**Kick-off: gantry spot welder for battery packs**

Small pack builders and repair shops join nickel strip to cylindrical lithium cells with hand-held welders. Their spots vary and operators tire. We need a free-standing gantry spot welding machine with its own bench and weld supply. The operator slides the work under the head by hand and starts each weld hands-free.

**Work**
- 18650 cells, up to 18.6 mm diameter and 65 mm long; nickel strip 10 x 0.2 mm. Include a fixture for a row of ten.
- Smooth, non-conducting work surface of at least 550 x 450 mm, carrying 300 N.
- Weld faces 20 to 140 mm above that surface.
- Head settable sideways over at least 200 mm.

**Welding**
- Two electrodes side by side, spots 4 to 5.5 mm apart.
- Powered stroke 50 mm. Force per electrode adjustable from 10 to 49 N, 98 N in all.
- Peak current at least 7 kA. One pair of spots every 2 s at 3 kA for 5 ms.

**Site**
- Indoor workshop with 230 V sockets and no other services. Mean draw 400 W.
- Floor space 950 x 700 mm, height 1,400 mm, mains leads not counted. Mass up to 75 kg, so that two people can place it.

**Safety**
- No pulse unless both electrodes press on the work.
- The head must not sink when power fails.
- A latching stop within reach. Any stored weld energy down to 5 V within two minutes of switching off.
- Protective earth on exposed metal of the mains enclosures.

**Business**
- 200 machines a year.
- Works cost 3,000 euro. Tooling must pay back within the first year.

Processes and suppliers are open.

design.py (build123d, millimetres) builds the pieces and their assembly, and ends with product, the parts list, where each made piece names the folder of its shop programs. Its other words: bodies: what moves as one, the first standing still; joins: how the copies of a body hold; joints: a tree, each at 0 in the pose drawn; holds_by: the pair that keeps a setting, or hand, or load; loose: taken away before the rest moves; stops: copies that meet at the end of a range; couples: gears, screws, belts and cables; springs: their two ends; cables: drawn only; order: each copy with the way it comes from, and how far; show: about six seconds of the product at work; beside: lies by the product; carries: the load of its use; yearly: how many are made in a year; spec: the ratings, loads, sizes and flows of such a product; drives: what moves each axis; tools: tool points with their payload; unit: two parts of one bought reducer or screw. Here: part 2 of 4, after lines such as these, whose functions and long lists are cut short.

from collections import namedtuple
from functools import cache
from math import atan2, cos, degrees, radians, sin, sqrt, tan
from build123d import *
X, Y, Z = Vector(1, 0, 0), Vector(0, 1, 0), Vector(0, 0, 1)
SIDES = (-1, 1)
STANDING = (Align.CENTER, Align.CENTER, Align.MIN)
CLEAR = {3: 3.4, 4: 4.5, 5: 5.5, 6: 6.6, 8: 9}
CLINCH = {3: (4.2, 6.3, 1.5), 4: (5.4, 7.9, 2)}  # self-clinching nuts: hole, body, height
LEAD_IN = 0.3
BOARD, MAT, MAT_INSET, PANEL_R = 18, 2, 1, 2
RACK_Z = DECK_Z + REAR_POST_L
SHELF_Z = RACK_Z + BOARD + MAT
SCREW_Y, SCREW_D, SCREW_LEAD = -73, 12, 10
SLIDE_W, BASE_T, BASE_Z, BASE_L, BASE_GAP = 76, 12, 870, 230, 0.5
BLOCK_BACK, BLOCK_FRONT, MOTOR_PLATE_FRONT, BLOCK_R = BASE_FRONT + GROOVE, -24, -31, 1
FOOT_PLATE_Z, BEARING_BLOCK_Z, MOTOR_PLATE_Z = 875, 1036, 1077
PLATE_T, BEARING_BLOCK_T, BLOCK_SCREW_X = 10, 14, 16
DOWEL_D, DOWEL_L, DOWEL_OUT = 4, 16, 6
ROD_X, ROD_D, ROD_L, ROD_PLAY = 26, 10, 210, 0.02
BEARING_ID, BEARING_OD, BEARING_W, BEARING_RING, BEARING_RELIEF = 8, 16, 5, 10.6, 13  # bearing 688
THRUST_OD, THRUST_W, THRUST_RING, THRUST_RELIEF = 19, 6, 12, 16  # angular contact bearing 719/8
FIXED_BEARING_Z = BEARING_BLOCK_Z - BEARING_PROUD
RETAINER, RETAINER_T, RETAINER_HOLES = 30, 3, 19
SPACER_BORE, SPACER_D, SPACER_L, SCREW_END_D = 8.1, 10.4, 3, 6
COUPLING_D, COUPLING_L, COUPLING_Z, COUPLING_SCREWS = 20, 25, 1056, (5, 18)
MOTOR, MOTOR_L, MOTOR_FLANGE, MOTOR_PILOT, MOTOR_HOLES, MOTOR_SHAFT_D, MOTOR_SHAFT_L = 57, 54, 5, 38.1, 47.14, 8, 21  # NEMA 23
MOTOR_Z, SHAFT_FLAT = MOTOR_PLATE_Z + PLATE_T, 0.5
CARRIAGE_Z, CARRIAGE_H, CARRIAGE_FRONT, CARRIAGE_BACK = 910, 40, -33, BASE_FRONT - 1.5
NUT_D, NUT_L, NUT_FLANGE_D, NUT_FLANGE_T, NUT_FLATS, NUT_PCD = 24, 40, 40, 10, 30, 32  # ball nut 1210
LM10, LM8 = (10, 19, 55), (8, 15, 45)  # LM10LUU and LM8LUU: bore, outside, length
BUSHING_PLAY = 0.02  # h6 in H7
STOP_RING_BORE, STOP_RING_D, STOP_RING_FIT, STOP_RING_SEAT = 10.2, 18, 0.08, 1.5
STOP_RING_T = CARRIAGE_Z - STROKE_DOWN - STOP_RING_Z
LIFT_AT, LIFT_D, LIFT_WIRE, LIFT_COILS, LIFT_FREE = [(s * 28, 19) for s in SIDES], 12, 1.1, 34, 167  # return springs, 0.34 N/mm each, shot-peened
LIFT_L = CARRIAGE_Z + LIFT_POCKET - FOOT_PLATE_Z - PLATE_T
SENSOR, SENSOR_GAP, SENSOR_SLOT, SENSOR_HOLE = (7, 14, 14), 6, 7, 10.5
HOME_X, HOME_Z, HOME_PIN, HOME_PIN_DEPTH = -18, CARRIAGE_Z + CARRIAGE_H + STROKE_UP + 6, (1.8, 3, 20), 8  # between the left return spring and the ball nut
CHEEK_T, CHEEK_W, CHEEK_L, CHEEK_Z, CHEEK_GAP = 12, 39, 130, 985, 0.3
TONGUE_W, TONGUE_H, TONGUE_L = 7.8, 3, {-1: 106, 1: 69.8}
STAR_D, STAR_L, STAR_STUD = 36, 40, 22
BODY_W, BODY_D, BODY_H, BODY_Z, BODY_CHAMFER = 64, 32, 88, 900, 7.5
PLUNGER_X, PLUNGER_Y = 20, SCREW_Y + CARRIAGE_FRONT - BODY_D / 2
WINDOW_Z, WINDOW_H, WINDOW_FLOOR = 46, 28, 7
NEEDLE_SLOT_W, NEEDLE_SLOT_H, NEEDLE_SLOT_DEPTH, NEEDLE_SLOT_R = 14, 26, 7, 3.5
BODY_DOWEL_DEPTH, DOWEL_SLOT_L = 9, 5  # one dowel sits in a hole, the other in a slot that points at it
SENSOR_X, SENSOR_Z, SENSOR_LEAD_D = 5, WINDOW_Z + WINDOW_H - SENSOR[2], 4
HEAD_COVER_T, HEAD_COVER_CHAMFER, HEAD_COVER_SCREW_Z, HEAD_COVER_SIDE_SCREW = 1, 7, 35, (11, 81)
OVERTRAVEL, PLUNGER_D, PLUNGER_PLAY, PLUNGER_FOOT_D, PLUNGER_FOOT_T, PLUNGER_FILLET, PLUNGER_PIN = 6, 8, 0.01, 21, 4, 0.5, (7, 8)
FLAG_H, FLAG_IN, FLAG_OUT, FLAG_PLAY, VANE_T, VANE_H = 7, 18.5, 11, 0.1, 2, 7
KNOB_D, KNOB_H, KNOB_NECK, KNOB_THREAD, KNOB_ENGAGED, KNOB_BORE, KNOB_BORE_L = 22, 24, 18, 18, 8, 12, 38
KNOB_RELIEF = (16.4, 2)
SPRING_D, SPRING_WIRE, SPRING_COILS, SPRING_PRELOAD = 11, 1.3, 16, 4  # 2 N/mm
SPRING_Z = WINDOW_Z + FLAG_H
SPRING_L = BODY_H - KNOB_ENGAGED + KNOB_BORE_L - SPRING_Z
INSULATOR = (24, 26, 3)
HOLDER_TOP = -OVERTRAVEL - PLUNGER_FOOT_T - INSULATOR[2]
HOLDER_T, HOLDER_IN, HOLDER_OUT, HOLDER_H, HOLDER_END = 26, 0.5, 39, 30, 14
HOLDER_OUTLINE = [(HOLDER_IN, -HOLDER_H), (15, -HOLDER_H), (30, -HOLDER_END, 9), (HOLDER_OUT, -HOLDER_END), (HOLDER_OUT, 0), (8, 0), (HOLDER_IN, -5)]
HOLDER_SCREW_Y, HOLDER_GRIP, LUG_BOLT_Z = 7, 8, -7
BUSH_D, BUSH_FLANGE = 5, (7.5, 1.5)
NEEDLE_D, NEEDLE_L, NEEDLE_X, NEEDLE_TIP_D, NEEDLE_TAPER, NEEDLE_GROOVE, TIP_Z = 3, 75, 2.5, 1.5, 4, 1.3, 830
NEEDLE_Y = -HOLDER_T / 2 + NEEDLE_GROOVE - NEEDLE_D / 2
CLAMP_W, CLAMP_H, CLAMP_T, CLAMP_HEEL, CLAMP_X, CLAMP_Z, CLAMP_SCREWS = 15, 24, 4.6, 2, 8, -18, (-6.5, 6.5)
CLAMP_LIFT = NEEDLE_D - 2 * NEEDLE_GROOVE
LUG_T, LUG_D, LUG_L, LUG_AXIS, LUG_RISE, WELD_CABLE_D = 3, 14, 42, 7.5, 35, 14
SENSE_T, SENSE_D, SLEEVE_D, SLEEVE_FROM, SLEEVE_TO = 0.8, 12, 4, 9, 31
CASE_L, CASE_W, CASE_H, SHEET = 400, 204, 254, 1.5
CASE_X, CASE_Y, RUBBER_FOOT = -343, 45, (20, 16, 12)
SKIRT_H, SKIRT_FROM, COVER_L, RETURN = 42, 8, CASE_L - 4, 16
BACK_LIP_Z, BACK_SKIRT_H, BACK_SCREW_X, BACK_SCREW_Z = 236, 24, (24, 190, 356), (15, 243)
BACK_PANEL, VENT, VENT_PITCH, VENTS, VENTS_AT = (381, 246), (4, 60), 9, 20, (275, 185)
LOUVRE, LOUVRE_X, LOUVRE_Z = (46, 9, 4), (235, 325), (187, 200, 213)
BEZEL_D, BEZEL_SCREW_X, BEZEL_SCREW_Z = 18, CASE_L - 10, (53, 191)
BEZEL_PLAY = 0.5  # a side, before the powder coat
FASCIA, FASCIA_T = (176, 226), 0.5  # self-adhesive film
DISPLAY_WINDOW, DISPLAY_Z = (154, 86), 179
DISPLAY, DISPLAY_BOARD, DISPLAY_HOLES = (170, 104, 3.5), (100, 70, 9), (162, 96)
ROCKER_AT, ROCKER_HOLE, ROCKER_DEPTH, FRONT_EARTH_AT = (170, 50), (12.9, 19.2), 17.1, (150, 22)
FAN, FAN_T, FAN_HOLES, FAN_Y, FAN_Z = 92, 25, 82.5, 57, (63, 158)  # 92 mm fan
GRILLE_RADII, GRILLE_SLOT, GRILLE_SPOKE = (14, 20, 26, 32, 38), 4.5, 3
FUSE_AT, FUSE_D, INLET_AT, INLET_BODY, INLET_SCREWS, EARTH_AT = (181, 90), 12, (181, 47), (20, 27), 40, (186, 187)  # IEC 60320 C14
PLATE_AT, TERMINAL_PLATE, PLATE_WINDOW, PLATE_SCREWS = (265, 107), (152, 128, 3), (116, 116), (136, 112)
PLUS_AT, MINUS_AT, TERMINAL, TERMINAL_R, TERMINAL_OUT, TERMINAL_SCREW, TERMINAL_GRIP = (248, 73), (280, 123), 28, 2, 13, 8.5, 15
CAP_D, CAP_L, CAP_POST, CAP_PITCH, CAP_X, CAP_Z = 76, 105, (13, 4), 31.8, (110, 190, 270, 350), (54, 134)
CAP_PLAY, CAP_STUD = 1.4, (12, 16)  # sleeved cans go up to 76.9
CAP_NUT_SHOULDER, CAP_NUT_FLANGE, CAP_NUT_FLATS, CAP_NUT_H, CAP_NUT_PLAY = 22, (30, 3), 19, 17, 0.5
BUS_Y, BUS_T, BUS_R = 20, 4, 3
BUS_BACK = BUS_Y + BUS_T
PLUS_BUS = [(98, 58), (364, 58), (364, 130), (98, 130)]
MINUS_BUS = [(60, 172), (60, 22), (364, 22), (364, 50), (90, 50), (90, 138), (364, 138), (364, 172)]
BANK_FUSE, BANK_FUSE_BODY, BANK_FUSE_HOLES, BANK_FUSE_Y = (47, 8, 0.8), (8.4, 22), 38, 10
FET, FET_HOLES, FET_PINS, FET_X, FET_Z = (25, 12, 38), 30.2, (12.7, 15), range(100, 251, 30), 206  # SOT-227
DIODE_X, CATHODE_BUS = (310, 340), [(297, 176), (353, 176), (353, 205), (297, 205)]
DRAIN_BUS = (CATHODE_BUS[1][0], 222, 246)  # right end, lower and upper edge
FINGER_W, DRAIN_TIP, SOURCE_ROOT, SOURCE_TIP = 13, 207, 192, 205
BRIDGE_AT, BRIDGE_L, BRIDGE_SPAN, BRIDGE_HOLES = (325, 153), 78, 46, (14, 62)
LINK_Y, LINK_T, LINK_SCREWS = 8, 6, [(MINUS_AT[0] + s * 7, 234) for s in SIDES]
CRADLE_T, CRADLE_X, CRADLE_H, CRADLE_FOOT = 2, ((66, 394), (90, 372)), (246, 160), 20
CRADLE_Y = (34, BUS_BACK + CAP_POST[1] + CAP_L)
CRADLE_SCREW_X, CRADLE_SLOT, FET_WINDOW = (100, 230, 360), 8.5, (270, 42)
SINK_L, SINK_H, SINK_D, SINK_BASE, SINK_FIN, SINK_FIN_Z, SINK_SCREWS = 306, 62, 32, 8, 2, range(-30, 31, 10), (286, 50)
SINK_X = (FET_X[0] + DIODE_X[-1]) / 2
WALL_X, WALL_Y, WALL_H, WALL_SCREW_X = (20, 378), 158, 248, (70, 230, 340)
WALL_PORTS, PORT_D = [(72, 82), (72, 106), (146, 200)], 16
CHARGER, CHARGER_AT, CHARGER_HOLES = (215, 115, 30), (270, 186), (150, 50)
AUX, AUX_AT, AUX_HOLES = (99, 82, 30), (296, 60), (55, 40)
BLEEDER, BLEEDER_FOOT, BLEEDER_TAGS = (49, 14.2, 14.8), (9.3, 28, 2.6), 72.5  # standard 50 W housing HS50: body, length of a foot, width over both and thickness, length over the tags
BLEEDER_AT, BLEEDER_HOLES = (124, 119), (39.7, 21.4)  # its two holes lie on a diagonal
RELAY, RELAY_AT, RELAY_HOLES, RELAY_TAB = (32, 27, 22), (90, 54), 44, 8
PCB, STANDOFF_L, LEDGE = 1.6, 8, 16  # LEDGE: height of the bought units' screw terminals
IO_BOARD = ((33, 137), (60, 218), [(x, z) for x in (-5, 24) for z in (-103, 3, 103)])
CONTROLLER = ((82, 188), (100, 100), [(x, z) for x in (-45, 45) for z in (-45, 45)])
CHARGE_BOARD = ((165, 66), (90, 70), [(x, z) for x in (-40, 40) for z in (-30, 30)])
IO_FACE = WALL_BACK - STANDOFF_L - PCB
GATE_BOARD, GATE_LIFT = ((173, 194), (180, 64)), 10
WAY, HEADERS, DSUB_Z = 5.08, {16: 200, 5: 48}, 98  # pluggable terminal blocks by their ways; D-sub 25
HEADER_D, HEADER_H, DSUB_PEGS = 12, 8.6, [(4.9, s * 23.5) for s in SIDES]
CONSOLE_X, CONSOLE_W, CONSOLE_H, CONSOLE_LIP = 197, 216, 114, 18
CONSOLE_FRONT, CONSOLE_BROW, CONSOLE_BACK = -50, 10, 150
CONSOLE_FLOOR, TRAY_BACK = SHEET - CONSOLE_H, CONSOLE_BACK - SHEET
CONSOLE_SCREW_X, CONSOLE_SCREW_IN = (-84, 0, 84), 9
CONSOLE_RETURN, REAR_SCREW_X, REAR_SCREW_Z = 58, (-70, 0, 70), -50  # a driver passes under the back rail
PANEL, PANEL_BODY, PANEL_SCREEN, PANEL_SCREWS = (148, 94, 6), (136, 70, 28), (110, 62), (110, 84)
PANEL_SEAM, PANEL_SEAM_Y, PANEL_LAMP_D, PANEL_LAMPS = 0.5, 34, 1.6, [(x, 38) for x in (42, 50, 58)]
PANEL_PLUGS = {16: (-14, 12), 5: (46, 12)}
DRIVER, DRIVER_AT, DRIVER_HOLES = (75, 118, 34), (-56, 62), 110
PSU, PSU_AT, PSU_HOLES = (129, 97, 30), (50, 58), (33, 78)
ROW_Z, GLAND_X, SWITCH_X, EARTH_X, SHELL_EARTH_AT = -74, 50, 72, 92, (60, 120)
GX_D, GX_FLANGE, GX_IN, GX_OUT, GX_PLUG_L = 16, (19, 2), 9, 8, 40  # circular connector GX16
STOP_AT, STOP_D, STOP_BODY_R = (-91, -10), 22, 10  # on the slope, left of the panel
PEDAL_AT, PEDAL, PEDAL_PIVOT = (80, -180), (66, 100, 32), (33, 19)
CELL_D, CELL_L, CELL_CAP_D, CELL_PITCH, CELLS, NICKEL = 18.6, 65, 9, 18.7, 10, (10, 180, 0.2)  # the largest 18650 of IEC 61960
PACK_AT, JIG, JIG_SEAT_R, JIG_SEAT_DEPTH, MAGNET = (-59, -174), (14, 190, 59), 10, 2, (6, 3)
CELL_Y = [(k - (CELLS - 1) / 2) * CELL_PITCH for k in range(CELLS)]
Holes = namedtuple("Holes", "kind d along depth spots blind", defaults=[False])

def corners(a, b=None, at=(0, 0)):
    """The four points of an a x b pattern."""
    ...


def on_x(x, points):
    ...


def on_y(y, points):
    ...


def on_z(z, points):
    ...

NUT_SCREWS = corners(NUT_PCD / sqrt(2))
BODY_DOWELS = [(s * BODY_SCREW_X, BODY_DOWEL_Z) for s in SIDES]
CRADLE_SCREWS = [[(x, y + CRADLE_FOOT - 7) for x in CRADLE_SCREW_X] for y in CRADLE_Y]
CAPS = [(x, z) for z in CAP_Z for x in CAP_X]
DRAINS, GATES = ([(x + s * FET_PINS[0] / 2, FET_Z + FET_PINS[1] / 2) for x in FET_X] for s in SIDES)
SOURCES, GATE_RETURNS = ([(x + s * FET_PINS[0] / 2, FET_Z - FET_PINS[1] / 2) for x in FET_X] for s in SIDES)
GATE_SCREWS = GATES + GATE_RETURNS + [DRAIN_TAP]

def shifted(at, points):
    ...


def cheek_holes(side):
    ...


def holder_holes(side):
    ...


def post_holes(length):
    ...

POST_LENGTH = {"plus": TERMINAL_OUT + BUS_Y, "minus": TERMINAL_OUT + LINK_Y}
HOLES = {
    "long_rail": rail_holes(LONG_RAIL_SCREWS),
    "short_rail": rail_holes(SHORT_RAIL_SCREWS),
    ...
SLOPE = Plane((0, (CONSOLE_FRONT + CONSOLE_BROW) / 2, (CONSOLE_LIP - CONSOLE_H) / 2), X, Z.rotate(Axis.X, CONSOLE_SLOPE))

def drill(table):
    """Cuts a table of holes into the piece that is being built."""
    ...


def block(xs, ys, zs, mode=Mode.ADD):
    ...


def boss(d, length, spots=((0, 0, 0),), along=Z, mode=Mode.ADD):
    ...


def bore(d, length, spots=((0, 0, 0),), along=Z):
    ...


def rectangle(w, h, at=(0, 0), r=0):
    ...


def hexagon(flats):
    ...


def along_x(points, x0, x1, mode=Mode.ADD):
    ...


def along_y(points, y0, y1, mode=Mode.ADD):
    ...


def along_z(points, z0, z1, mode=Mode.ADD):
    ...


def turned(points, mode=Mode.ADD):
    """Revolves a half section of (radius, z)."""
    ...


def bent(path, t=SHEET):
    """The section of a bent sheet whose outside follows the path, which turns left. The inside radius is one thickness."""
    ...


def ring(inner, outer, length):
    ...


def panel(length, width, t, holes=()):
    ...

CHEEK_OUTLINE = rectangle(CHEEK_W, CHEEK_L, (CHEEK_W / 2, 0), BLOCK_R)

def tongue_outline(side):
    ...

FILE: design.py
def cheek(side):
    """x = 0 faces the column and y = 0 the base plate; the tongue runs in the column's slot, on the right between the T-nuts."""
    with BuildPart() as piece:
        along_x(CHEEK_OUTLINE, *sorted((0, side * CHEEK_T)))
        along_x(tongue_outline(side), *sorted((0, -side * TONGUE_H)))
        drill(cheek_holes(side))
    return piece.part


def make_left_cheek():
    return cheek(-1)


def make_right_cheek():
    return cheek(1)


def block_outline(front, back=BLOCK_BACK):
    return rectangle(SLIDE_W, back - front, (0, (front + back) / 2), BLOCK_R)


def cross_block(points, t, holes):
    with BuildPart() as piece:
        along_z(points, 0, t)
        drill(holes)
    return piece.part


def make_foot_plate():
    return cross_block(block_outline(BLOCK_FRONT), PLATE_T, HOLES["foot_plate"])


def make_bearing_block():
    return cross_block(block_outline(BLOCK_FRONT), BEARING_BLOCK_T, HOLES["bearing_block"])


def make_motor_plate():
    return cross_block(block_outline(MOTOR_PLATE_FRONT), PLATE_T, HOLES["motor_plate"])


def make_carriage():
    return cross_block(block_outline(CARRIAGE_FRONT, CARRIAGE_BACK), CARRIAGE_H, HOLES["carriage"])


def make_bearing_retainer():
    holes = [Holes("drill", THRUST_RELIEF, Z, RETAINER_T, [(0, 0, 0)]), Holes("drill", CLEAR[3], Z, RETAINER_T, on_z(0, corners(RETAINER_HOLES)))]
    return panel(RETAINER, RETAINER, RETAINER_T, holes)


def make_bearing_spacer():
    return ring(SPACER_BORE, SPACER_D, SPACER_L)


def make_stop_ring():
    return ring(STOP_RING_BORE, STOP_RING_D + STOP_RING_FIT, STOP_RING_T)


def make_return_spring():
    """It stands on the foot plate, round a pin, and lifts the carriage when the motor has no current."""
    return ring(LIFT_D - 2 * LIFT_WIRE, LIFT_D, LIFT_L)


def make_guide_rod():
    with BuildPart() as piece:
        boss(ROD_D - ROD_PLAY, ROD_L)
        chamfer(piece.edges().filter_by(GeomType.CIRCLE), 0.8)
    return piece.part


def ball_bushing(inner, outer, length):
    with BuildPart() as piece:
        boss(outer - BUSHING_PLAY, length)
        bore(inner, length)
        chamfer(piece.edges().filter_by(GeomType.CIRCLE), 0.7)
    return piece.part


def make_carriage_bushing():
    return ball_bushing(*LM10)


def make_plunger_bushing():
    return ball_bushing(*LM8)


def make_ball_screw():
    """z = 0 is the shoulder on the lower bearing."""
    top, r = FIXED_BEARING_Z - FOOT_PLATE_Z - PLATE_T, BEARING_ID / 2
    neck, end = top + COUPLING_Z - FIXED_BEARING_Z, top + MOTOR_Z - MOTOR_SHAFT_L - 1 - FIXED_BEARING_Z
    with BuildPart() as piece:
        turned([(0, -7), (r - 0.5, -7), (r, -6.5), (r, 0), (5, 0), (5, 2), (SCREW_D / 2, 2), (SCREW_D / 2, top - 5), (5, top - 5), (5, top), (r, top), (r, neck),
                (SCREW_END_D / 2, neck), (SCREW_END_D / 2, end - 0.5), (SCREW_END_D / 2 - 0.5, end), (0, end)])
        block((-r, r), (-r, SHAFT_FLAT - SCREW_END_D / 2), (neck + 1, end), Mode.SUBTRACT)
    return piece.part


def make_ball_nut():
    with BuildPart() as piece:
        with BuildSketch():
            Circle(NUT_FLANGE_D / 2)
            Rectangle(NUT_FLATS, NUT_FLANGE_D + 2, mode=Mode.INTERSECT)
        extrude(amount=NUT_FLANGE_T)
        boss(NUT_D - 0.02, NUT_L - NUT_FLANGE_T, along=-Z)
        bore(SCREW_D + 0.1, NUT_L, [(0, 0, NUT_FLANGE_T)], -Z)
        bore(CLEAR[4], NUT_FLANGE_T, on_z(0, NUT_SCREWS))
    return piece.part


def make_inner_ring():
    return ring(BEARING_ID, BEARING_RING, BEARING_W)


def make_outer_ring():
    return ring(BEARING_RING + 0.1, BEARING_OD, BEARING_W)


def make_thrust_inner_ring():
    return ring(BEARING_ID, THRUST_RING, THRUST_W)


def make_thrust_outer_ring():
    return ring(THRUST_RING + 0.1, THRUST_OD, THRUST_W)


def make_coupling():
    with BuildPart() as piece:
        boss(COUPLING_D, COUPLING_L)
        chamfer(piece.edges().filter_by(GeomType.CIRCLE), 0.5)
        bore(SCREW_END_D + 0.02, COUPLING_L)
        bore(MOTOR_SHAFT_D + 0.02, COUPLING_L, [(0, 0, MOTOR_Z - MOTOR_SHAFT_L - COUPLING_Z - 0.5)])
        bore(4, COUPLING_D / 2, [(0, 0, z) for z in COUPLING_SCREWS], -Y)
    return piece.part


def make_motor():
    notch = 11
    with BuildPart() as piece:
        along_z(rectangle(MOTOR, MOTOR, r=4), 0, MOTOR_FLANGE)
        with BuildSketch(Plane.XY.offset(MOTOR_FLANGE)):
            Rectangle(MOTOR, MOTOR)
            with GridLocations(MOTOR, MOTOR, 2, 2):
                RectangleRounded(2 * notch, 2 * notch, 5, mode=Mode.SUBTRACT)
        extrude(amount=MOTOR_L - MOTOR_FLANGE)
        chamfer(piece.edges().group_by(Axis.Z)[-1], 1)
        with BuildSketch(Plane.XY.offset(MOTOR_L - 12)):  # seam of the encoder cap
            Rectangle(MOTOR + 1, MOTOR + 1)
            Rectangle(MOTOR - 1, MOTOR - 1, mode=Mode.SUBTRACT)
        extrude(amount=0.6, mode=Mode.SUBTRACT)
        along_x(rectangle(22, 14, (0, MOTOR_L - 10), 2), -MOTOR / 2 - 6, 1 - MOTOR / 2)  # cable outlet
        boss(MOTOR_PILOT, 1.6, along=-Z)
        bore(5, MOTOR_FLANGE, on_z(0, corners(MOTOR_HOLES)))
        bore(MOTOR_SHAFT_D + 0.1, 32, [(0, 0, -2)])
    return piece.part


def make_motor_shaft():
    r = MOTOR_SHAFT_D / 2
    with BuildPart() as piece:
        boss(MOTOR_SHAFT_D, MOTOR_SHAFT_L + 29, [(0, 0, -MOTOR_SHAFT_L)])
        chamfer(piece.edges().group_by(Axis.Z)[0], 0.4)
        block((-r, r), (-r, SHAFT_FLAT - r), (-MOTOR_SHAFT_L, -6), Mode.SUBTRACT)
    return piece.part


def make_slot_sensor():
    """A fork that opens downward; its back is y = 0."""
    w, d, h = SENSOR
    with BuildPart() as piece:
        block((-w / 2, w / 2), (-d, 0), (0, h))
        block((-w, w), (-(d + SENSOR_GAP) / 2, -(d - SENSOR_GAP) / 2), (0, SENSOR_SLOT), Mode.SUBTRACT)
        bore(3.2, d, [(0, 0, SENSOR_HOLE)], -Y)
    return piece.part


def make_home_pin():
    return ring(*HOME_PIN)  # drawn with its slit closed


def make_star_knob():
    grip = 14
    with BuildPart() as piece:
        with BuildSketch(Plane.XY.offset(STAR_L - grip)) as star:
            Circle(STAR_D / 2)
            with PolarLocations(STAR_D / 2 + 2.5, 7):
                Circle(5.5, mode=Mode.SUBTRACT)
            fillet(star.vertices(), 1.5)
        extrude(amount=grip)
        turned([(0, -STAR_STUD), (3.4, -STAR_STUD), (4, 0.6 - STAR_STUD), (4, 0), (6.5, 0), (6.5, 10), (9, 10), (10, STAR_L - grip), (0, STAR_L - grip)])
    return piece.part


# ---- Weld head


def body_outline(chamfered):
    w, d = BODY_W / 2, BODY_D / 2
    return [(-w, d), (-w, chamfered - d), (chamfered - w, -d), (w - chamfered, -d), (w, chamfered - d), (w, d)]


WINDOW = rectangle(BODY_W, WINDOW_H, (0, WINDOW_Z + WINDOW_H / 2))
NEEDLE_SLOT = rectangle(NEEDLE_SLOT_W, 2 * NEEDLE_SLOT_H, r=NEEDLE_SLOT_R)


def make_head_body():
    with BuildPart() as piece:
        along_z(body_outline(BODY_CHAMFER), 0, BODY_H)
        along_y(WINDOW, -BODY_D / 2, WINDOW_FLOOR, Mode.SUBTRACT)
        along_y(NEEDLE_SLOT, -BODY_D / 2, NEEDLE_SLOT_DEPTH - BODY_D / 2, Mode.SUBTRACT)
        with BuildSketch(Plane.XZ.offset(-BODY_D / 2)), Locations(BODY_DOWELS[1]):
            SlotOverall(DOWEL_SLOT_L, DOWEL_D)
        extrude(amount=BODY_DOWEL_DEPTH, mode=Mode.SUBTRACT)
        chamfer(piece.edges(Select.LAST).group_by(Axis.Y)[-1], LEAD_IN)
        drill(HOLES["head_body"])
    return piece.part


def make_head_cover():
    t = HEAD_COVER_T
    w, d, c = BODY_W / 2 + t, BODY_D / 2 + t, HEAD_COVER_CHAMFER + t * (2 - sqrt(2))
    with BuildPart() as piece:
        along_z(bent([(-w, d - t), (-w, c - d), (c - w, -d), (w - c, -d), (w, c - d), (w, d - t)], t), 0, BODY_H)
        drill(HOLES["head_cover"])
    return piece.part


def plunger_section(stock=0):
    """Foot, ground shaft and the pin that centres the spring."""
    r, foot, pin, top = (PLUNGER_D - PLUNGER_PLAY) / 2 + stock, PLUNGER_FOOT_D / 2, PLUNGER_PIN[0] / 2, SPRING_Z + PLUNGER_PIN[1]
    return [(0, -OVERTRAVEL - PLUNGER_FOOT_T), (foot, -OVERTRAVEL - PLUNGER_FOOT_T), (foot, -OVERTRAVEL), (r, -OVERTRAVEL, PLUNGER_FILLET),
            (r, SPRING_Z - 2 * (r - pin)), (pin, SPRING_Z), (pin, top - 0.5), (pin - 0.5, top), (0, top)]


def make_plunger():
    with BuildPart() as piece:
        turned(plunger_section())
        drill(HOLES["plunger"])
    return piece.part


FLAG_OUTLINE = rectangle(FLAG_IN + FLAG_OUT, 2 * (WINDOW_FLOOR - FLAG_PLAY), ((FLAG_OUT - FLAG_IN) / 2, 0), 1)
VANE = rectangle(SENSOR[0], VANE_T, (SENSOR_X - PLUNGER_X, 0))


def make_flag():
    """Spring seat, lower stop, guide against turning and the vane for the firing sensor."""
    with BuildPart() as piece:
        along_z(FLAG_OUTLINE, 0, FLAG_H)
        along_z(VANE, FLAG_H, FLAG_H + VANE_H)
        drill(HOLES["flag"])
    return piece.part


def make_force_spring():
    return ring(SPRING_D - 2 * SPRING_WIRE, SPRING_D, SPRING_L)


def make_force_knob():
    r, neck, head = KNOB_THREAD / 2, KNOB_ENGAGED + KNOB_NECK, KNOB_D / 2
    relief, top = KNOB_RELIEF[0] / 2, neck + KNOB_H
    with BuildPart() as piece:
        turned([(0, 0), (r - 0.8, 0), (r, 0.8), (r, neck - KNOB_RELIEF[1]), (relief, neck - KNOB_RELIEF[1]), (relief, neck),
                (head - 0.5, neck), (head, neck + 0.5), (head, top), (0, top)])
        bore(KNOB_BORE, KNOB_BORE_L)
    return piece.part


def make_insulator():
    return panel(*INSULATOR, HOLES["insulator"])


def make_shoulder_bush():
    with BuildPart() as piece:
        boss(BUSH_D - 0.1, HOLDER_GRIP + INSULATOR[2] - 1)
        boss(*BUSH_FLANGE, along=-Z)
        bore(3.1, 2 * HOLDER_GRIP, [(0, 0, -BUSH_FLANGE[1])])
    return piece.part


def make_right_holder():
    with BuildPart() as piece:
        along_y(HOLDER_OUTLINE, -HOLDER_T / 2, HOLDER_T / 2)
        bore(NEEDLE_D, HOLDER_H, [(NEEDLE_X, NEEDLE_Y, -HOLDER_H)])
        drill(holder_holes(1))
    return piece.part


def make_left_holder():
    with BuildPart() as piece:
        mirror(make_right_holder(), Plane.YZ)
    return piece.part


CLAMP_OUTLINE = rectangle(CLAMP_W, CLAMP_H, r=1)


def make_clamp():
    """The cap of the needle's split seat. It rocks on its heel, so the screws draw the slit shut."""
    with BuildPart() as piece:
        along_y(CLAMP_OUTLINE, -CLAMP_LIFT - CLAMP_T, 0)
        block((-CLAMP_W, CLAMP_W / 2 - CLAMP_HEEL), (-CLAMP_LIFT, 0), (-CLAMP_H, CLAMP_H), Mode.SUBTRACT)
        bore(NEEDLE_D, CLAMP_H, [(NEEDLE_X - CLAMP_X, -CLAMP_LIFT / 2, -CLAMP_H / 2)])
        drill(HOLES["clamp"])
    return piece.part


def make_electrode():
    """Its tip lies off centre, toward -x: turned in their clamps, the two tips stand 3.5 to 6.5 apart."""
    with BuildPart() as piece:
        with BuildSketch(), Locations(((NEEDLE_TIP_D - NEEDLE_D) / 2, 0)):
            Circle(NEEDLE_TIP_D / 2)
        with BuildSketch(Plane.XY.offset(NEEDLE_TAPER)):
            Circle(NEEDLE_D / 2)
        loft()
        boss(NEEDLE_D, NEEDLE_L - NEEDLE_TAPER, [(0, 0, NEEDLE_TAPER)])
    return piece.part


def lug(m):
    """A 50 mm2 tube lug whose barrel points along x."""
    with BuildPart() as piece:
        with BuildSketch():
            Circle(m + 1)
            Rectangle(LUG_L / 2, LUG_D - 4, align=(Align.MIN, Align.CENTER))
        extrude(amount=LUG_T)
        boss(LUG_D, LUG_L - 16, [(16, 0, LUG_AXIS)], X)
        bore(m + 0.4, LUG_T)
    return piece.part


def make_head_lug():
    return lug(6)


def make_sense_lug():
    """A ring terminal whose sleeve points along x. The resistor in the sleeve limits a short in the sense lead to 30 mA."""
    with BuildPart() as piece:
        with BuildSketch():
            Circle(SENSE_D / 2)
            Rectangle(SLEEVE_FROM + SLEEVE_D, SLEEVE_D - 1, align=(Align.MIN, Align.CENTER))
            Circle(WASHERS["Head lug washer"][0] / 2, mode=Mode.SUBTRACT)
        extrude(amount=SENSE_T)
        boss(SLEEVE_D, SLEEVE_TO - SLEEVE_FROM, [(SLEEVE_FROM, 0, (SLEEVE_D + SENSE_T) / 2)], X)
    return piece.part


def make_supply_lug():
    return lug(8)


# ---- Supply


def header_length(ways):
    return ways * WAY + 2


def make_chassis():
    """Floor, two skirts, and the fan wall with a return for the cover."""
    t, lid = SHEET, CASE_H - SHEET
    with BuildPart() as piece:
        along_x(bent([(t, SKIRT_H), (t, 0), (CASE_W, 0), (CASE_W, BACK_SKIRT_H)]), SKIRT_FROM, COVER_L)
        along_y(bent([(RETURN, lid), (0, lid), (0, 0), (SKIRT_FROM - 2, 0)]), 2 * t, CASE_W - 2 * t)
        block((SKIRT_FROM - 2, SKIRT_FROM), (4 * t, CASE_W - 4 * t), (0, t))
        with BuildSketch(*[Plane((0, FAN_Y, z), Y, X) for z in FAN_Z]):
            for r in reversed(GRILLE_RADII):
                Circle(r + GRILLE_SLOT)
                Circle(r, mode=Mode.SUBTRACT)
            Rectangle(FAN, GRILLE_SPOKE, mode=Mode.SUBTRACT)
            Rectangle(GRILLE_SPOKE, FAN, mode=Mode.SUBTRACT)
        extrude(amount=t, mode=Mode.SUBTRACT)
        for ways, z in HEADERS.items():
            along_x(rectangle(HEADER_H + 1.4, header_length(ways) + 1.4, (IO_FACE - HEADER_H / 2, z)), 0, t, Mode.SUBTRACT)
        along_x(rectangle(11, 55, (IO_FACE - 6.3, DSUB_Z), 2), 0, t, Mode.SUBTRACT)
        along_x(rectangle(INLET_BODY[0] + 0.6, INLET_BODY[1] + 0.6, INLET_AT, 1), 0, t, Mode.SUBTRACT)
        for at in CRADLE_SCREWS[1]:  # the rear cradle follows the length of the cans
            along_z(rectangle(CLEAR[4], CRADLE_SLOT, at, 2), 0, t, Mode.SUBTRACT)
        drill(HOLES["chassis"])
    return piece.part


def louvre_hood(drop):
    """A wedge that stands full height along its open lower edge and falls to the other three."""
    l, w, h = LOUVRE
    with BuildPart() as hood:
        along_x([(-w / 2, -drop), (w / 2, -drop), (-w / 2, h - drop)], -l / 2, l / 2)
        along_y([(-l / 2, -drop), (l / 2, -drop), (l / 2 - h, h - drop), (h - l / 2, h - drop)], -w, w, Mode.INTERSECT)
    return hood.part


def make_cover():
    louvres = [Plane((x, 0, z), X, -Y) for x in LOUVRE_X for z in LOUVRE_Z]
    with BuildPart() as piece:
        along_x(bent([(CASE_W, BACK_LIP_Z), (CASE_W, CASE_H), (0, CASE_H), (0, 0)]), 0, COVER_L)
        along_y(rectangle(*PLATE_WINDOW, PLATE_AT), 0, SHEET, Mode.SUBTRACT)
        hood, hollow = louvre_hood(0), louvre_hood(SHEET)
        with Locations(*louvres):
            add(hood)
            add(hollow, mode=Mode.SUBTRACT)
        drill(HOLES["cover"])
    return piece.part


def make_back_panel():
    """It lets the air out over the charger, and comes off for the boards and supplies."""
    with BuildPart() as piece:
        with BuildSketch(Plane.XZ.offset(-CASE_W)):
            with Locations((BACK_PANEL[0] / 2, CASE_H / 2)):
                RectangleRounded(*BACK_PANEL, PANEL_R)
            with Locations(VENTS_AT), GridLocations(VENT_PITCH, 0, VENTS, 1):
                RectangleRounded(*VENT, 1, mode=Mode.SUBTRACT)
        extrude(amount=SHEET, dir=Y)
        drill(HOLES["back_panel"])
    return piece.part


def front_openings(x0, x1):
    along_x(rectangle(*DISPLAY_WINDOW, (CASE_W / 2, DISPLAY_Z), 1), x0, x1, Mode.SUBTRACT)
    along_x(rectangle(*ROCKER_HOLE, ROCKER_AT), x0, x1, Mode.SUBTRACT)


def make_bezel():
    """A shallow pan that slips over the end of cover and chassis."""
    rim, out = CASE_L - BEZEL_D, SHEET + BEZEL_PLAY
    relief = 2 * SHEET + 0.5 - out
    with BuildPart() as piece:
        along_z(bent([(rim, -out), (CASE_L, -out), (CASE_L, CASE_W + out), (rim, CASE_W + out)]), relief, CASE_H - relief)
        along_y(bent([(rim, -out), (CASE_L, -out), (CASE_L, CASE_H + out), (rim, CASE_H + out)]), relief, CASE_W - relief)
        front_openings(CASE_L - SHEET, CASE_L)
        drill(HOLES["bezel"])
    return piece.part


def make_fascia():
    with BuildPart() as piece:
        along_x(rectangle(*FASCIA, (CASE_W / 2, CASE_H / 2), 3), CASE_L, CASE_L + FASCIA_T)
        front_openings(CASE_L, CASE_L + FASCIA_T)
    return piece.part


def make_partition():
    with BuildPart() as piece:
        along_x(bent([(WALL_Y, WALL_H), (WALL_Y, SHEET), (WALL_Y + RETURN, SHEET)]), *WALL_X)
        drill(HOLES["partition"])
    return piece.part


def cradle(k, d):
    along_x(bent([(CRADLE_Y[k], CRADLE_H[k]), (CRADLE_Y[k], SHEET), (CRADLE_Y[k] + CRADLE_FOOT, SHEET)], CRADLE_T), *CRADLE_X[k])
    bore(d, CRADLE_T, on_y(CRADLE_Y[k], CAPS), Y)


def make_front_cradle():
    with BuildPart() as piece:
        cradle(0, CAP_D + CAP_PLAY)
        along_y(rectangle(*FET_WINDOW, (SINK_X, FET_Z), 2), CRADLE_Y[0], CRADLE_Y[0] + CRADLE_T, Mode.SUBTRACT)
        drill(HOLES["front_cradle"])
    return piece.part


def make_rear_cradle():
    """The cans are bolted to it by their studs."""
    with BuildPart() as piece:
        cradle(1, CAP_NUT_SHOULDER + CAP_NUT_PLAY)
        drill(HOLES["rear_cradle"])
    return piece.part


def sink_outline():
    points = [(0, SINK_H / 2), (0, -SINK_H / 2)]
    for z in SINK_FIN_Z:
        points += [(SINK_BASE, z - SINK_FIN / 2), (SINK_D, z - SINK_FIN / 2), (SINK_D, z + SINK_FIN / 2), (SINK_BASE, z + SINK_FIN / 2)]
    return points[:2] + points[3:-1]


def make_heat_sink():
    with BuildPart() as piece:
        along_x(sink_outline(), -SINK_L / 2, SINK_L / 2)
        drill(HOLES["heat_sink"])
    return piece.part


def busbar(points, holes):
    with BuildPart() as piece:
        along_y([(*p, BUS_R) for p in points], BUS_Y, BUS_BACK)
        drill(holes)
    return piece.part


def make_plus_busbar():
    return busbar(PLUS_BUS, HOLES["plus_busbar"])


def fingers(terminals, root, tip):
    return [(x + s * FINGER_W / 2, z) for x, _ in terminals for s, z in ((-1, root), (-1, tip), (1, tip), (1, root))]


def make_minus_busbar():
    """A fork round the plus busbar, with one finger for each source."""
    comb, top = fingers(SOURCES, SOURCE_ROOT, SOURCE_TIP)[::-1], MINUS_BUS[0][1]
    return busbar(MINUS_BUS + [(comb[0][0], top), *comb[1:-1], (comb[-1][0], top)], HOLES["minus_busbar"])


def make_drain_busbar():
    """A comb with one finger for each drain, and a wide one for the anodes."""
    left, (right, low, high) = CATHODE_BUS[0][0], DRAIN_BUS
    comb = fingers(DRAINS, low, DRAIN_TIP)
    return busbar(comb[1:] + [(left, low), (left, DRAIN_TIP), (right, DRAIN_TIP), (right, high), (comb[0][0], high)], HOLES["drain_busbar"])


def make_cathode_busbar():
    return busbar(CATHODE_BUS, HOLES["cathode_busbar"])


BRIDGE_OUTLINE, BRIDGE_RELIEF = rectangle(TERMINAL, BRIDGE_L, BRIDGE_AT, TERMINAL_R), rectangle(TERMINAL, BRIDGE_SPAN, BRIDGE_AT)


def make_freewheel_link():
    """It bridges the minus busbar, from the cathodes to the plus busbar."""
    with BuildPart() as piece:
        along_y(BRIDGE_OUTLINE, LINK_Y, BUS_Y)
        along_y(BRIDGE_RELIEF, LINK_Y + LINK_T, BUS_Y, Mode.SUBTRACT)
        drill(HOLES["freewheel_link"])
    return piece.part


LINK_FOOT = MINUS_AT[1] - TERMINAL / 2
LINK_OUTLINE = rectangle(TERMINAL, DRAIN_BUS[2] - LINK_FOOT, (MINUS_AT[0], (DRAIN_BUS[2] + LINK_FOOT) / 2), TERMINAL_R)

def make_output_link():
    """It steps over the minus busbar, from the drains down to the minus post."""
    with BuildPart() as piece:
        along_y(LINK_OUTLINE, LINK_Y, BUS_Y)
        block((0, CASE_L), (LINK_Y + LINK_T, BUS_Y), (0, DRAIN_BUS[1]), Mode.SUBTRACT)
        drill(HOLES["output_link"])
    return piece.part


def terminal_post(length):
    with BuildPart() as piece:
        along_y(rectangle(TERMINAL, TERMINAL, r=TERMINAL_R), 0, length)
        drill(post_holes(length))
    return piece.part


def make_plus_post():
    return terminal_post(POST_LENGTH["plus"])


def make_minus_post():
    return terminal_post(POST_LENGTH["minus"])


PLATE_OUTLINE = rectangle(*TERMINAL_PLATE[:2], PLATE_AT, 2)
POST_WINDOWS = [rectangle(TERMINAL + 1, TERMINAL + 1, at, TERMINAL_R + 0.5) for at in (PLUS_AT, MINUS_AT)]


def make_terminal_plate():
    with BuildPart() as piece:
        along_y(PLATE_OUTLINE, -TERMINAL_PLATE[2], 0)
        for window in POST_WINDOWS:
            along_y(window, -TERMINAL_PLATE[2], 0, Mode.SUBTRACT)
        drill(HOLES["terminal_plate"])
    return piece.part


def circuit_board(size, holes, d=3.2):
    with BuildPart() as piece:
        with BuildSketch():
            Rectangle(*size)
            with Locations(*holes):
                Circle(d / 2, mode=Mode.SUBTRACT)
        extrude(amount=PCB)
    return piece.part


def make_io_board():
    (_, z), size, holes = IO_BOARD
    return circuit_board(size, holes + shifted((-size[0] / 2, DSUB_Z - z), DSUB_PEGS))


def make_controller_board():
    return circuit_board(*CONTROLLER[1:])


def make_charge_board():
    return circuit_board(*CHARGE_BOARD[1:])


def make_gate_board():
    (x, z), size = GATE_BOARD
    return circuit_board(size, shifted((-x, -z), GATE_SCREWS), 4.3)


def make_capacitor():
    """Its terminals' faces lie on y = 0."""
    posts = [(0, 0, s * CAP_PITCH / 2) for s in SIDES]
    with BuildPart() as piece:
        boss(CAP_D, CAP_L, [(0, CAP_POST[1], 0)], Y)
        chamfer(piece.edges().filter_by(GeomType.CIRCLE), 1.5)
        boss(*CAP_POST, posts, Y)
        bore(5, 9, posts, Y)
        boss(*CAP_STUD, [(0, CAP_POST[1] + CAP_L, 0)], Y)
    return piece.part


def make_capacitor_nut():
    """Its shoulder keeps the stud clear of the cradle."""
    with BuildPart() as piece:
        boss(*CAP_NUT_FLANGE)
        along_z(hexagon(CAP_NUT_FLATS), 0, CAP_NUT_H)
        boss(CAP_NUT_SHOULDER, CRADLE_T - CAP_NUT_PLAY, along=-Z)
        bore(CAP_STUD[0], CAP_STUD[1] + 1, [(0, 0, -CRADLE_T)])
    return piece.part


def make_bank_fuse():
    """Its tags lie on z = 0."""
    (length, width, t), (d, body) = BANK_FUSE, BANK_FUSE_BODY
    with BuildPart() as piece:
        along_z(rectangle(length, width, r=1), 0, t)
        boss(d, body, [(-body / 2, 0, t / 2)], X)
        bore(CLEAR[4], t, [(s * BANK_FUSE_HOLES / 2, 0, 0) for s in SIDES])
    return piece.part


def make_power_module():
    """SOT-227: its terminals lie on y = 0, sources or cathodes below, gate and drain or anodes above."""
    w, h, l = FET
    with BuildPart() as piece:
        along_y(rectangle(w, l, r=4), h - 2, h)
        along_y(rectangle(w, l - 12, r=2), 1, h - 2)
        for at in corners(*FET_PINS):
            along_y(rectangle(8, 8, at), 0, 1)
        ears = [(0, 0, s * FET_HOLES / 2) for s in SIDES]
        bore(8, h - 2, ears, Y)
        bore(4.2, h, ears, Y)
        bore(4, 7.5, on_y(0, corners(*FET_PINS)), Y)
    return piece.part


def pillar(flats, length, stud, depth):
    """A male and female M4 pillar that stands on z = 0."""
    with BuildPart() as piece:
        along_z(hexagon(flats), 0, length)
        boss(4, stud, along=-Z)
        bore(4, depth, [(0, 0, length)], -Z)
    return piece.part


PILLARS = {  # flats, length, stud, depth of the thread
    "Busbar insulator": (12, CRADLE_Y[0] - BUS_BACK, 5, 7),
    "Gate pillar": (7, GATE_LIFT, 6, 6),
    "Drain pillar": (7, GATE_LIFT - BUS_T, 10, 5.2),
    "Fuse pillar": (7, BUS_Y - BANK_FUSE_Y, 10, 6),
    "Link pillar": (7, LINK_Y, 6, 6.5),
}


def make_busbar_insulator():
    return pillar(*PILLARS["Busbar insulator"])


def make_gate_pillar():
    return pillar(*PILLARS["Gate pillar"])


def make_drain_pillar():
    return pillar(*PILLARS["Drain pillar"])


def make_fuse_pillar():
    return pillar(*PILLARS["Fuse pillar"])


def make_link_pillar():
    """It ties the output link to the terminal plate, so that a pull on the weld cable does not reach the modules."""
    return pillar(*PILLARS["Link pillar"])


def make_current_coil():
    with BuildPart() as piece:
        along_y(rectangle(TERMINAL + 14, TERMINAL + 14, r=8), 0, 10)
        along_y(rectangle(TERMINAL + 2, TERMINAL + 2, r=2), 0, 10, Mode.SUBTRACT)
    return piece.part


def make_thermistor():
    with BuildPart() as piece:
        Box(14, 6, 4, align=STANDING)
    return piece.part


def make_fan():
    with BuildPart() as piece:
        along_x(rectangle(FAN, FAN, r=5), 0, FAN_T)
        bore(FAN - 4, FAN_T, along=X)
        bore(CLEAR[4], FAN_T, on_x(0, corners(FAN_HOLES)), X)
        boss(34, FAN_T - 2, [(2, 0, 0)], X)
        block((FAN_T - 3, FAN_T), (-2, 2), (1 - FAN / 2, FAN / 2 - 1))
        block((FAN_T - 3, FAN_T), (1 - FAN / 2, FAN / 2 - 1), (-2, 2))
        with Locations(*[Rot(360 * k / 7, 0, 0) * Pos(11, 0, 26) * Rot(0, 0, 40) for k in range(7)]):
            Box(1.2, 21, 30)
    return piece.part


def header(ways):
    """It lies on the board, z = 0, and opens toward -x."""
    half = header_length(ways) / 2
    with BuildPart() as piece:
        block((0, HEADER_D), (-half, half), (0, HEADER_H))
        block((0, 8), (1 - half, half - 1), (1, HEADER_H - 1), Mode.SUBTRACT)
    return piece.part


def terminal_plug(ways):
    half, ys = ways * WAY / 2, [(k - (ways - 1) / 2) * WAY for k in range(ways)]
    with BuildPart() as piece:
        along_y([(-10, 0), (0, 0), (0, 1), (8, 1), (8, HEADER_H - 1), (0, HEADER_H - 1), (0, 14), (-7, 14), (-10, 10)], -half, half)
        bore(3, 5, [(-10, y, 5) for y in ys], X)
        bore(3.6, 2, [(-4, y, 14) for y in ys], -Z)
    return piece.part


def make_long_header():
    return header(16)


def make_short_header():
    return header(5)


def make_long_plug():
    return terminal_plug(16)


def make_short_plug():
    return terminal_plug(5)


def make_data_socket():
    with BuildPart() as piece:
        block((0, 10), (-26.5, 26.5), (0, 12.5))
        along_x([(-19.2, 10.2, 2), (-17.8, 2.4, 2), (17.8, 2.4, 2), (19.2, 10.2, 2)], -6, 0)
        boss(5, 5, [(0, y, 6.3) for _, y in DSUB_PEGS], -X)
        bore(2.5, 4, [(-5, y, 6.3) for _, y in DSUB_PEGS], X)
        boss(3, 3, on_z(0, DSUB_PEGS), -Z)
    return piece.part


IEC_FACE = [(-8, -12), (4, -12), (8, -7), (8, 7), (4, 12), (-8, 12)]  # IEC 60320 C13 and C14


def make_mains_inlet():
    with BuildPart() as piece:
        along_x(rectangle(INLET_BODY[0] + 3, INLET_SCREWS + 10, r=6), -3, 0)
        along_x(rectangle(*INLET_BODY, r=1), 0, 42)
        along_x(IEC_FACE, -3, 13, Mode.SUBTRACT)
        bore(CLEAR[3], 3, [(0, 0, s * INLET_SCREWS / 2) for s in SIDES], -X)
    return piece.part


def make_cord_connector():
    with BuildPart() as piece:
        along_x(IEC_FACE, -4, 13)
        with BuildSketch(Plane.YZ.offset(-4)):
            RectangleRounded(20, 28, 3)
        with BuildSketch(Plane.YZ.offset(-32)):
            RectangleRounded(15, 18, 3)
        loft()
        boss(11, 20, [(-32, 0, 0)], -X)
    return piece.part


def make_wall_plug():
    """GB 2099 three-pin plug; the wall is y = 0."""
    with BuildPart() as piece:
        boss(35, 20, along=-Y)
        fillet(piece.edges().sort_by(Axis.Y)[0], 6)
        boss(12, 38, [(0, -10, 0)], -Z)
        with Locations(*[Rot(0, a, 0) * Pos(0, 9, 9) for a in (0, 120, 240)]):
            Box(1.5, 18, 6.3)
    return piece.part


def make_fuse_holder():
    with BuildPart() as piece:
        turned([(0, -32), (5, -32), (5, -12), (FUSE_D / 2, -12), (FUSE_D / 2, 0), (8, 0), (8, 3), (6.5, 3), (6, 11), (0, 11)])
    return piece.part


def make_grommet():
    r = PORT_D / 2
    with BuildPart() as piece:
        turned([(r - 2, -1.5), (r + 2, -1.5), (r + 2, 0), (r, 0), (r, SHEET), (r + 2, SHEET), (r + 2, SHEET + 1.5), (r - 2, SHEET + 1.5)])
    return piece.part


def make_rubber_foot():
    top, tip, h = RUBBER_FOOT
    with BuildPart() as piece:
        turned([(CLEAR[3] / 2, 0), (CLEAR[3] / 2, -4), (4, -4), (4, -h), (tip / 2, -h), (top / 2, 0)])
    return piece.part


def power_unit(length, width, height, holes, m):
    """An enclosed supply on z = 0, with its terminal ledge at the -x end."""
    with BuildPart() as piece:
        Box(length, width, height, align=STANDING)
        block((-length / 2, 14 - length / 2), (2 - width / 2, width / 2 - 2), (LEDGE, height), Mode.SUBTRACT)
        with Locations((7, 0, height)), GridLocations(10, width / 2.5, int(length / 10) - 3, 2):
            Box(3, width / 3.5, 1, mode=Mode.SUBTRACT)
        bore(m, 6, on_z(0, corners(*holes)))
    return piece.part


def make_charger():
    return power_unit(*CHARGER, CHARGER_HOLES, 4)


def make_auxiliary_supply():
    return power_unit(*AUX, AUX_HOLES, 3)


def make_bleed_resistor():
    """A foot at two opposite corners, and a solder tag at each end."""
    length, width, t = BLEEDER_FOOT
    with BuildPart() as piece:
        Box(*BLEEDER, align=STANDING)
        for s in SIDES:
            block((s * (BLEEDER[0] / 2 - length), s * BLEEDER[0] / 2), (0, s * width / 2), (0, t))
        boss(2, BLEEDER_TAGS, [(-BLEEDER_TAGS / 2, 0, BLEEDER[2] / 2)], X)
        bore(3.2, t, [(s * BLEEDER_HOLES[0] / 2, s * BLEEDER_HOLES[1] / 2, 0) for s in SIDES])
    return piece.part


def make_charge_relay():
    """Three contact tabs and two coil tabs stand on its top."""
    with BuildPart() as piece:
        Box(RELAY_HOLES + 7, 12, 2, align=STANDING)
        Box(*RELAY, align=STANDING)
        with Locations(*on_z(RELAY[2], [(0, 0), *corners(20, 16)])):
            Box(0.8, 6.3, RELAY_TAB, align=STANDING)
        bore(CLEAR[3], 2, [(s * RELAY_HOLES / 2, 0, 0) for s in SIDES])
    return piece.part


def make_display():
    with BuildPart() as piece:
        for w, h, t in (DISPLAY, DISPLAY_BOARD):
            block((-t, 0), (-w / 2, w / 2), (-h / 2, h / 2))
        along_x(rectangle(DISPLAY_WINDOW[0] - 1, DISPLAY_WINDOW[1] - 1, r=1), 0, SHEET + FASCIA_T)
        bore(CLEAR[3], DISPLAY[2], on_x(0, corners(*DISPLAY_HOLES)), -X)
    return piece.part


def make_rocker_switch():
    with BuildPart() as piece:
        Box(21, 15, 2, align=STANDING)
        block((-9.5, 9.5), (-6.35, 6.35), (-11, 0))
        for s in SIDES:
            block((s * 3.1, s * 3.9), (-2.4, 2.4), (-ROCKER_DEPTH, -11))
        along_y([(-8.3, 2), (8.3, 2), (8.3, 5.1), (-8.3, 3.1)], -5, 5)
    return piece.part


# ---- Console


def make_console_shell():
    """Lip, slope, roof and a return at the back."""
    path = [(CONSOLE_BACK, -CONSOLE_RETURN), (CONSOLE_BACK, 0), (CONSOLE_BROW, 0), (CONSOLE_FRONT, CONSOLE_LIP - CONSOLE_H), (CONSOLE_FRONT, -CONSOLE_H)]
    with BuildPart() as piece:
        along_x(bent(path), -CONSOLE_W / 2, CONSOLE_W / 2)
        with BuildSketch(SLOPE):
            RectangleRounded(PANEL_BODY[0] + 1, PANEL_BODY[1] + 1, 1)
            with GridLocations(*PANEL_SCREWS, 2, 2):
                Circle(CLEAR[3] / 2)
            with Locations(STOP_AT):
                Circle((STOP_D + 0.3) / 2)
        extrude(amount=-SHEET, mode=Mode.SUBTRACT)
        drill(HOLES["console_shell"])
    return piece.part


def make_console_tray():
    """Floor, back, front flange and two sides that follow the shell."""
    t, w, low, inset = SHEET, CONSOLE_W / 2, -CONSOLE_H, 3 * SHEET + 0.5
    front, back = CONSOLE_FRONT + t, TRAY_BACK
    with BuildPart() as piece:
        along_y(bent([(-w, -t - 0.3), (-w, low), (w, low), (w, -t - 0.3)]), CONSOLE_FRONT + inset, CONSOLE_BACK - inset)
        split(bisect_by=SLOPE.offset(-t - 0.3), keep=Keep.BOTTOM)
        along_x(bent([(front, low + RETURN), (front, low), (back, low), (back, REAR_SCREW_Z + CONSOLE_SCREW_IN)]), inset - t - w, w + t - inset)
        along_y(rectangle(*ROCKER_HOLE, (SWITCH_X, ROW_Z)), back - t, back, Mode.SUBTRACT)
        drill(HOLES["console_tray"])
    return piece.part


PANEL_HEADERS = {ways: Plane((*at, -PANEL_BODY[2]), Z, Y).location for ways, at in PANEL_PLUGS.items()}
DRIVER_HEADER = Plane((DRIVER[0] / 2 - 11.5, 0, LEDGE), -Z, X).location


def header_mouth(ways, place):
    """The socket of a pluggable terminal block in a bought unit."""
    with Locations(place), Locations((0, 0, 1)):
        Box(8, ways * WAY, HEADER_H - 2, align=(Align.MIN, Align.CENTER, Align.MIN), mode=Mode.SUBTRACT)


def make_touch_panel():
    with BuildPart() as piece:
        along_z(rectangle(*PANEL[:2], r=3), 0, PANEL[2])
        chamfer(piece.edges().group_by(Axis.Z)[-1], 1)
        along_z(rectangle(*PANEL_BODY[:2], r=1), -PANEL_BODY[2], 0)
        along_z(rectangle(*PANEL_SCREEN), PANEL[2] - 2, PANEL[2], Mode.SUBTRACT)
        with Locations(*[(0, s * PANEL_SEAM_Y, PANEL[2]) for s in SIDES]):
            Box(PANEL[0], PANEL_SEAM, PANEL_SEAM, mode=Mode.SUBTRACT)
        bore(PANEL_LAMP_D, PANEL_SEAM, on_z(PANEL[2], PANEL_LAMPS), -Z)
        bore(3, 5.3, on_z(0, corners(*PANEL_SCREWS)))
        for ways, place in PANEL_HEADERS.items():
            header_mouth(ways, place)
    return piece.part


def make_touch_screen():
    with BuildPart() as piece:
        Box(*PANEL_SCREEN, 1, align=STANDING)
    return piece.part


def make_stepper_driver():
    w, l, h = DRIVER
    with BuildPart() as piece:
        Box(w, l, 4, align=STANDING)
        Box(w, l - 18, h, align=STANDING)
        block((w / 2 - 12, w / 2), (14 - l / 2, l / 2 - 14), (LEDGE, h), Mode.SUBTRACT)
        header_mouth(16, DRIVER_HEADER)
        bore(CLEAR[3], 4, [(0, s * DRIVER_HOLES / 2, 0) for s in SIDES])
    return piece.part


def make_console_supply():
    return power_unit(*PSU, PSU_HOLES[::-1], 3)


def make_stop_switch():
    with BuildPart() as piece:
        turned([(0, -38), (STOP_BODY_R, -38), (STOP_BODY_R, -12), (STOP_D / 2, -12), (STOP_D / 2, 0), (14.5, 0), (14.5, 8), (6.05, 8), (6.05, -4), (0, -4)])
    return piece.part


def make_stop_button():
    with BuildPart() as piece:
        turned([(0, 0), (6, 0), (6, 12), (15, 12), (15, 20, 5), (0, 22)])
    return piece.part


def make_stop_nut():
    return ring(STOP_D, 28, 6)


def make_gland():
    with BuildPart() as piece:
        turned([(3.3, -8), (6, -8), (6, 5.5), (8.4, 5.5), (8.4, 16), (6, 22), (3.3, 22)])
        along_z(hexagon(15), 0, 3.5)
        bore(6.6, 4)
    return piece.part


def make_lead_socket():
    """Its flange lies on z = 0. The plug's coupling ring screws onto the barrel."""
    with BuildPart() as piece:
        boss(GX_D, GX_IN + GX_OUT, [(0, 0, -GX_IN)])
        boss(*GX_FLANGE)
        bore(GX_D - 3, GX_OUT)
    return piece.part


def make_socket_nut():
    with BuildPart() as piece:
        along_z(hexagon(GX_FLANGE[0]), 0, 3)
        bore(GX_D, 3)
    return piece.part


def make_lead_plug():
    """Insert, coupling ring, shell and cable clamp."""
    r, mouth = GX_D / 2, GX_FLANGE[1] + 1  # key and pins are left out
    with BuildPart() as piece:
        turned([(0, 1), (r - 1.6, 1), (r - 1.6, GX_OUT), (r, GX_OUT), (r, mouth), (r + 1.3, mouth), (r + 1.3, 13), (r - 0.5, 13), (r - 0.5, 28), (r - 3, 33), (r - 3, GX_PLUG_L), (0, GX_PLUG_L)])
        along_z(rectangle(GX_D, 5, r=1), GX_PLUG_L - 6, GX_PLUG_L - 1)
    return piece.part


# ---- Pedal and work


def make_pedal_base():
    w, l, h = PEDAL
    with BuildPart() as piece:
        along_x([(4 - l / 2, 0), (l / 2, 0), (l / 2, h - 4, 3), (l / 2 - 28, h - 4), (l / 2 - 28, 12), (4 - l / 2, 12)], 3 - w / 2, w / 2 - 3)
        boss(5, w + 2, [(-w / 2 - 1, *PEDAL_PIVOT)], X)
        boss(9, 12, [(0, l / 2, 9)], Y)
    return piece.part


def make_treadle():
    w, l, h = PEDAL
    with BuildPart() as piece:
        along_x([(-l / 2, 10), (l / 2 - 8, 10), (l / 2 - 8, h), (0, h, 60), (-l / 2, h - 5, 4)], -w / 2, w / 2)
        along_x([(2 - l / 2, 10), (l / 2, 10), (l / 2, h - 2), (0, h - 2.2), (2 - l / 2, h - 7, 2)], 2.5 - w / 2, w / 2 - 2.5, Mode.SUBTRACT)
        bore(5.1, w, [(-w / 2, *PEDAL_PIVOT)], X)
    return piece.part


JIG_OUTLINE = rectangle(*JIG[1:], (0, JIG[2] / 2), 1)


def make_jig_plate():
    """x = 0 faces the cells, each of which has a seat and a magnet."""
    with BuildPart() as piece:
        along_x(JIG_OUTLINE, 0, JIG[0])
        bore(2 * JIG_SEAT_R, JIG[2], [(JIG_SEAT_DEPTH - JIG_SEAT_R, y, 0) for y in CELL_Y])
        drill(HOLES["jig_plate"])
    return piece.part


def make_cell():
    with BuildPart() as piece:
        boss(CELL_D, CELL_L - 1.2)
        chamfer(piece.edges().filter_by(GeomType.CIRCLE), 0.4)
        boss(CELL_CAP_D, CELL_L)
    return piece.part


def make_jig_magnet():
    with BuildPart() as piece:
        boss(*MAGNET)
    return piece.part


def make_nickel_strip():
    with BuildPart() as piece:
        Box(*NICKEL, align=STANDING)
    return piece.part


# ---- Standard fasteners, from their names

CAP_HEAD = {3: (5.5, 2.5), 4: (7, 3), 5: (8.5, 4), 8: (13, 6)}  # head, key
BUTTON_HEAD = {3: (5.7, 2), 4: (7.6, 2.5), 5: (9.5, 3), 8: (14, 5)}
FLATS = {3: 5.5, 4: 7, 6: 10, 8: 13, 10: 16, 12: 18}
NUT_H = {"ISO4032": {3: 2.4, 4: 3.2}, "ISO10511": {4: 3.2, 8: 6.8}, "ISO4035": {8: 4, 10: 5, 12: 6}, "ISO4017": {6: 4, 8: 5.3}}
LOCK_COLLAR = {4: 1.8, 8: 2.4}
# Bore, outside, thickness. Toothed and conical washers are drawn pressed flat
WASHERS = {"Table washer": (8.4, 24, 2), "Earth washer": (4.3, 8, 0.5), "Head lug washer": (6.4, 14, 1.5), "Supply lug washer": (8.4, 18, 2), "Capacitor washer": (5.3, 11, 1.2)}


def make_washer(name):
    return ring(*WASHERS[name])


@cache
def make_fastener(name):
    standard, size = name.split()
    d, length = ([float(v) for v in size.lstrip("M").split("x")] + [0])[:2]
    r, tip = d / 2, min(0.12 * d, 0.6)
    shank = [(0, -length), (r - tip, -length), (r, tip - length)]
    if standard == "STANDOFF":
        return ring(d, 4.2, length)
    with BuildPart() as piece:
        if standard == "ISO4762":
            head, key = CAP_HEAD[d]
            turned(shank + [(r, 0), (head / 2, 0), (head / 2, 0.9 * d), (0.45 * head, d), (0, d)])
            along_z(hexagon(key), 0.45 * d, d, Mode.SUBTRACT)
        elif standard == "ISO7380":
            (head, key), h = BUTTON_HEAD[d], 0.55 * d
            turned(shank + [(r, 0), (head / 2, 0), (head / 2, 0.15 * h), (0.43 * head, 0.58 * h, h), (0.21 * head, h), (0, h)])
            along_z(hexagon(key), 0.4 * h, h, Mode.SUBTRACT)
        elif standard == "ISO10642":
            turned(shank + [(r, -0.62 * d), (1.12 * d, 0), (0, 0)])
            along_z(hexagon(BUTTON_HEAD[d][1]), -0.44 * d, 0, Mode.SUBTRACT)
        elif standard == "ISO4026":
            turned(shank + [(r, 0), (0, 0)])
            along_z(hexagon(r), -0.39 * length, 0, Mode.SUBTRACT)
        elif standard == "TAPPING":
            turned([(0, -length), (0.4, -length), (r, 0.8 * d - length), (r, 0), (4, 0), (4, 2), (2.6, 3.5), (0, 3.5)])
            along_z(rectangle(4, 1), 1.6, 3.5, Mode.SUBTRACT)
            along_z(rectangle(1, 4), 1.6, 3.5, Mode.SUBTRACT)
        elif standard == "CLINCH":
            shank_d, body_d, h = CLINCH[d]
            turned([(r, -0.9), (shank_d / 2, -0.9), (shank_d / 2, 0), (body_d / 2, 0), (body_d / 2, h), (r, h)])
        elif standard == "STUD":
            turned([(0, 0), (r, 0), (r, length - tip), (r - tip, length), (0, length)])
        elif standard == "ISO2338":
            boss(d, length)
            chamfer(piece.edges().filter_by(GeomType.CIRCLE), d / 10)
        else:
            h, flat, corner = NUT_H[standard][d], FLATS[d] / 2, FLATS[d] / sqrt(3) + 0.1
            along_z(hexagon(FLATS[d]), 0, h)
            turned([(0, 0), (flat - 0.1, 0), (corner, d / 10), (corner, h - d / 10), (flat - 0.1, h), (0, h)], Mode.INTERSECT)
            if standard == "ISO10511":
                turned([(0, h), (0.94 * flat, h), (0.8 * flat, h + LOCK_COLLAR[d]), (0, h + LOCK_COLLAR[d])])
            if standard == "ISO4017":
                turned(shank + [(r, 0), (0, 0)])
            else:
                bore(d, 2 * h)
    return piece.part


# ---- Where the copies stand

BENCH, OVER = Location(), Rot(180, 0, 0)
SLIDE = Pos(0, SCREW_Y, 0)
HEAD = Pos(0, PLUNGER_Y, BODY_Z)
HOLDERS = HEAD * Pos(0, 0, HOLDER_TOP)
CASE = Pos(CASE_X, CASE_Y, SHELF_Z + RUBBER_FOOT[2])
CONSOLE = Pos(CONSOLE_X, 0, RACK_Z)
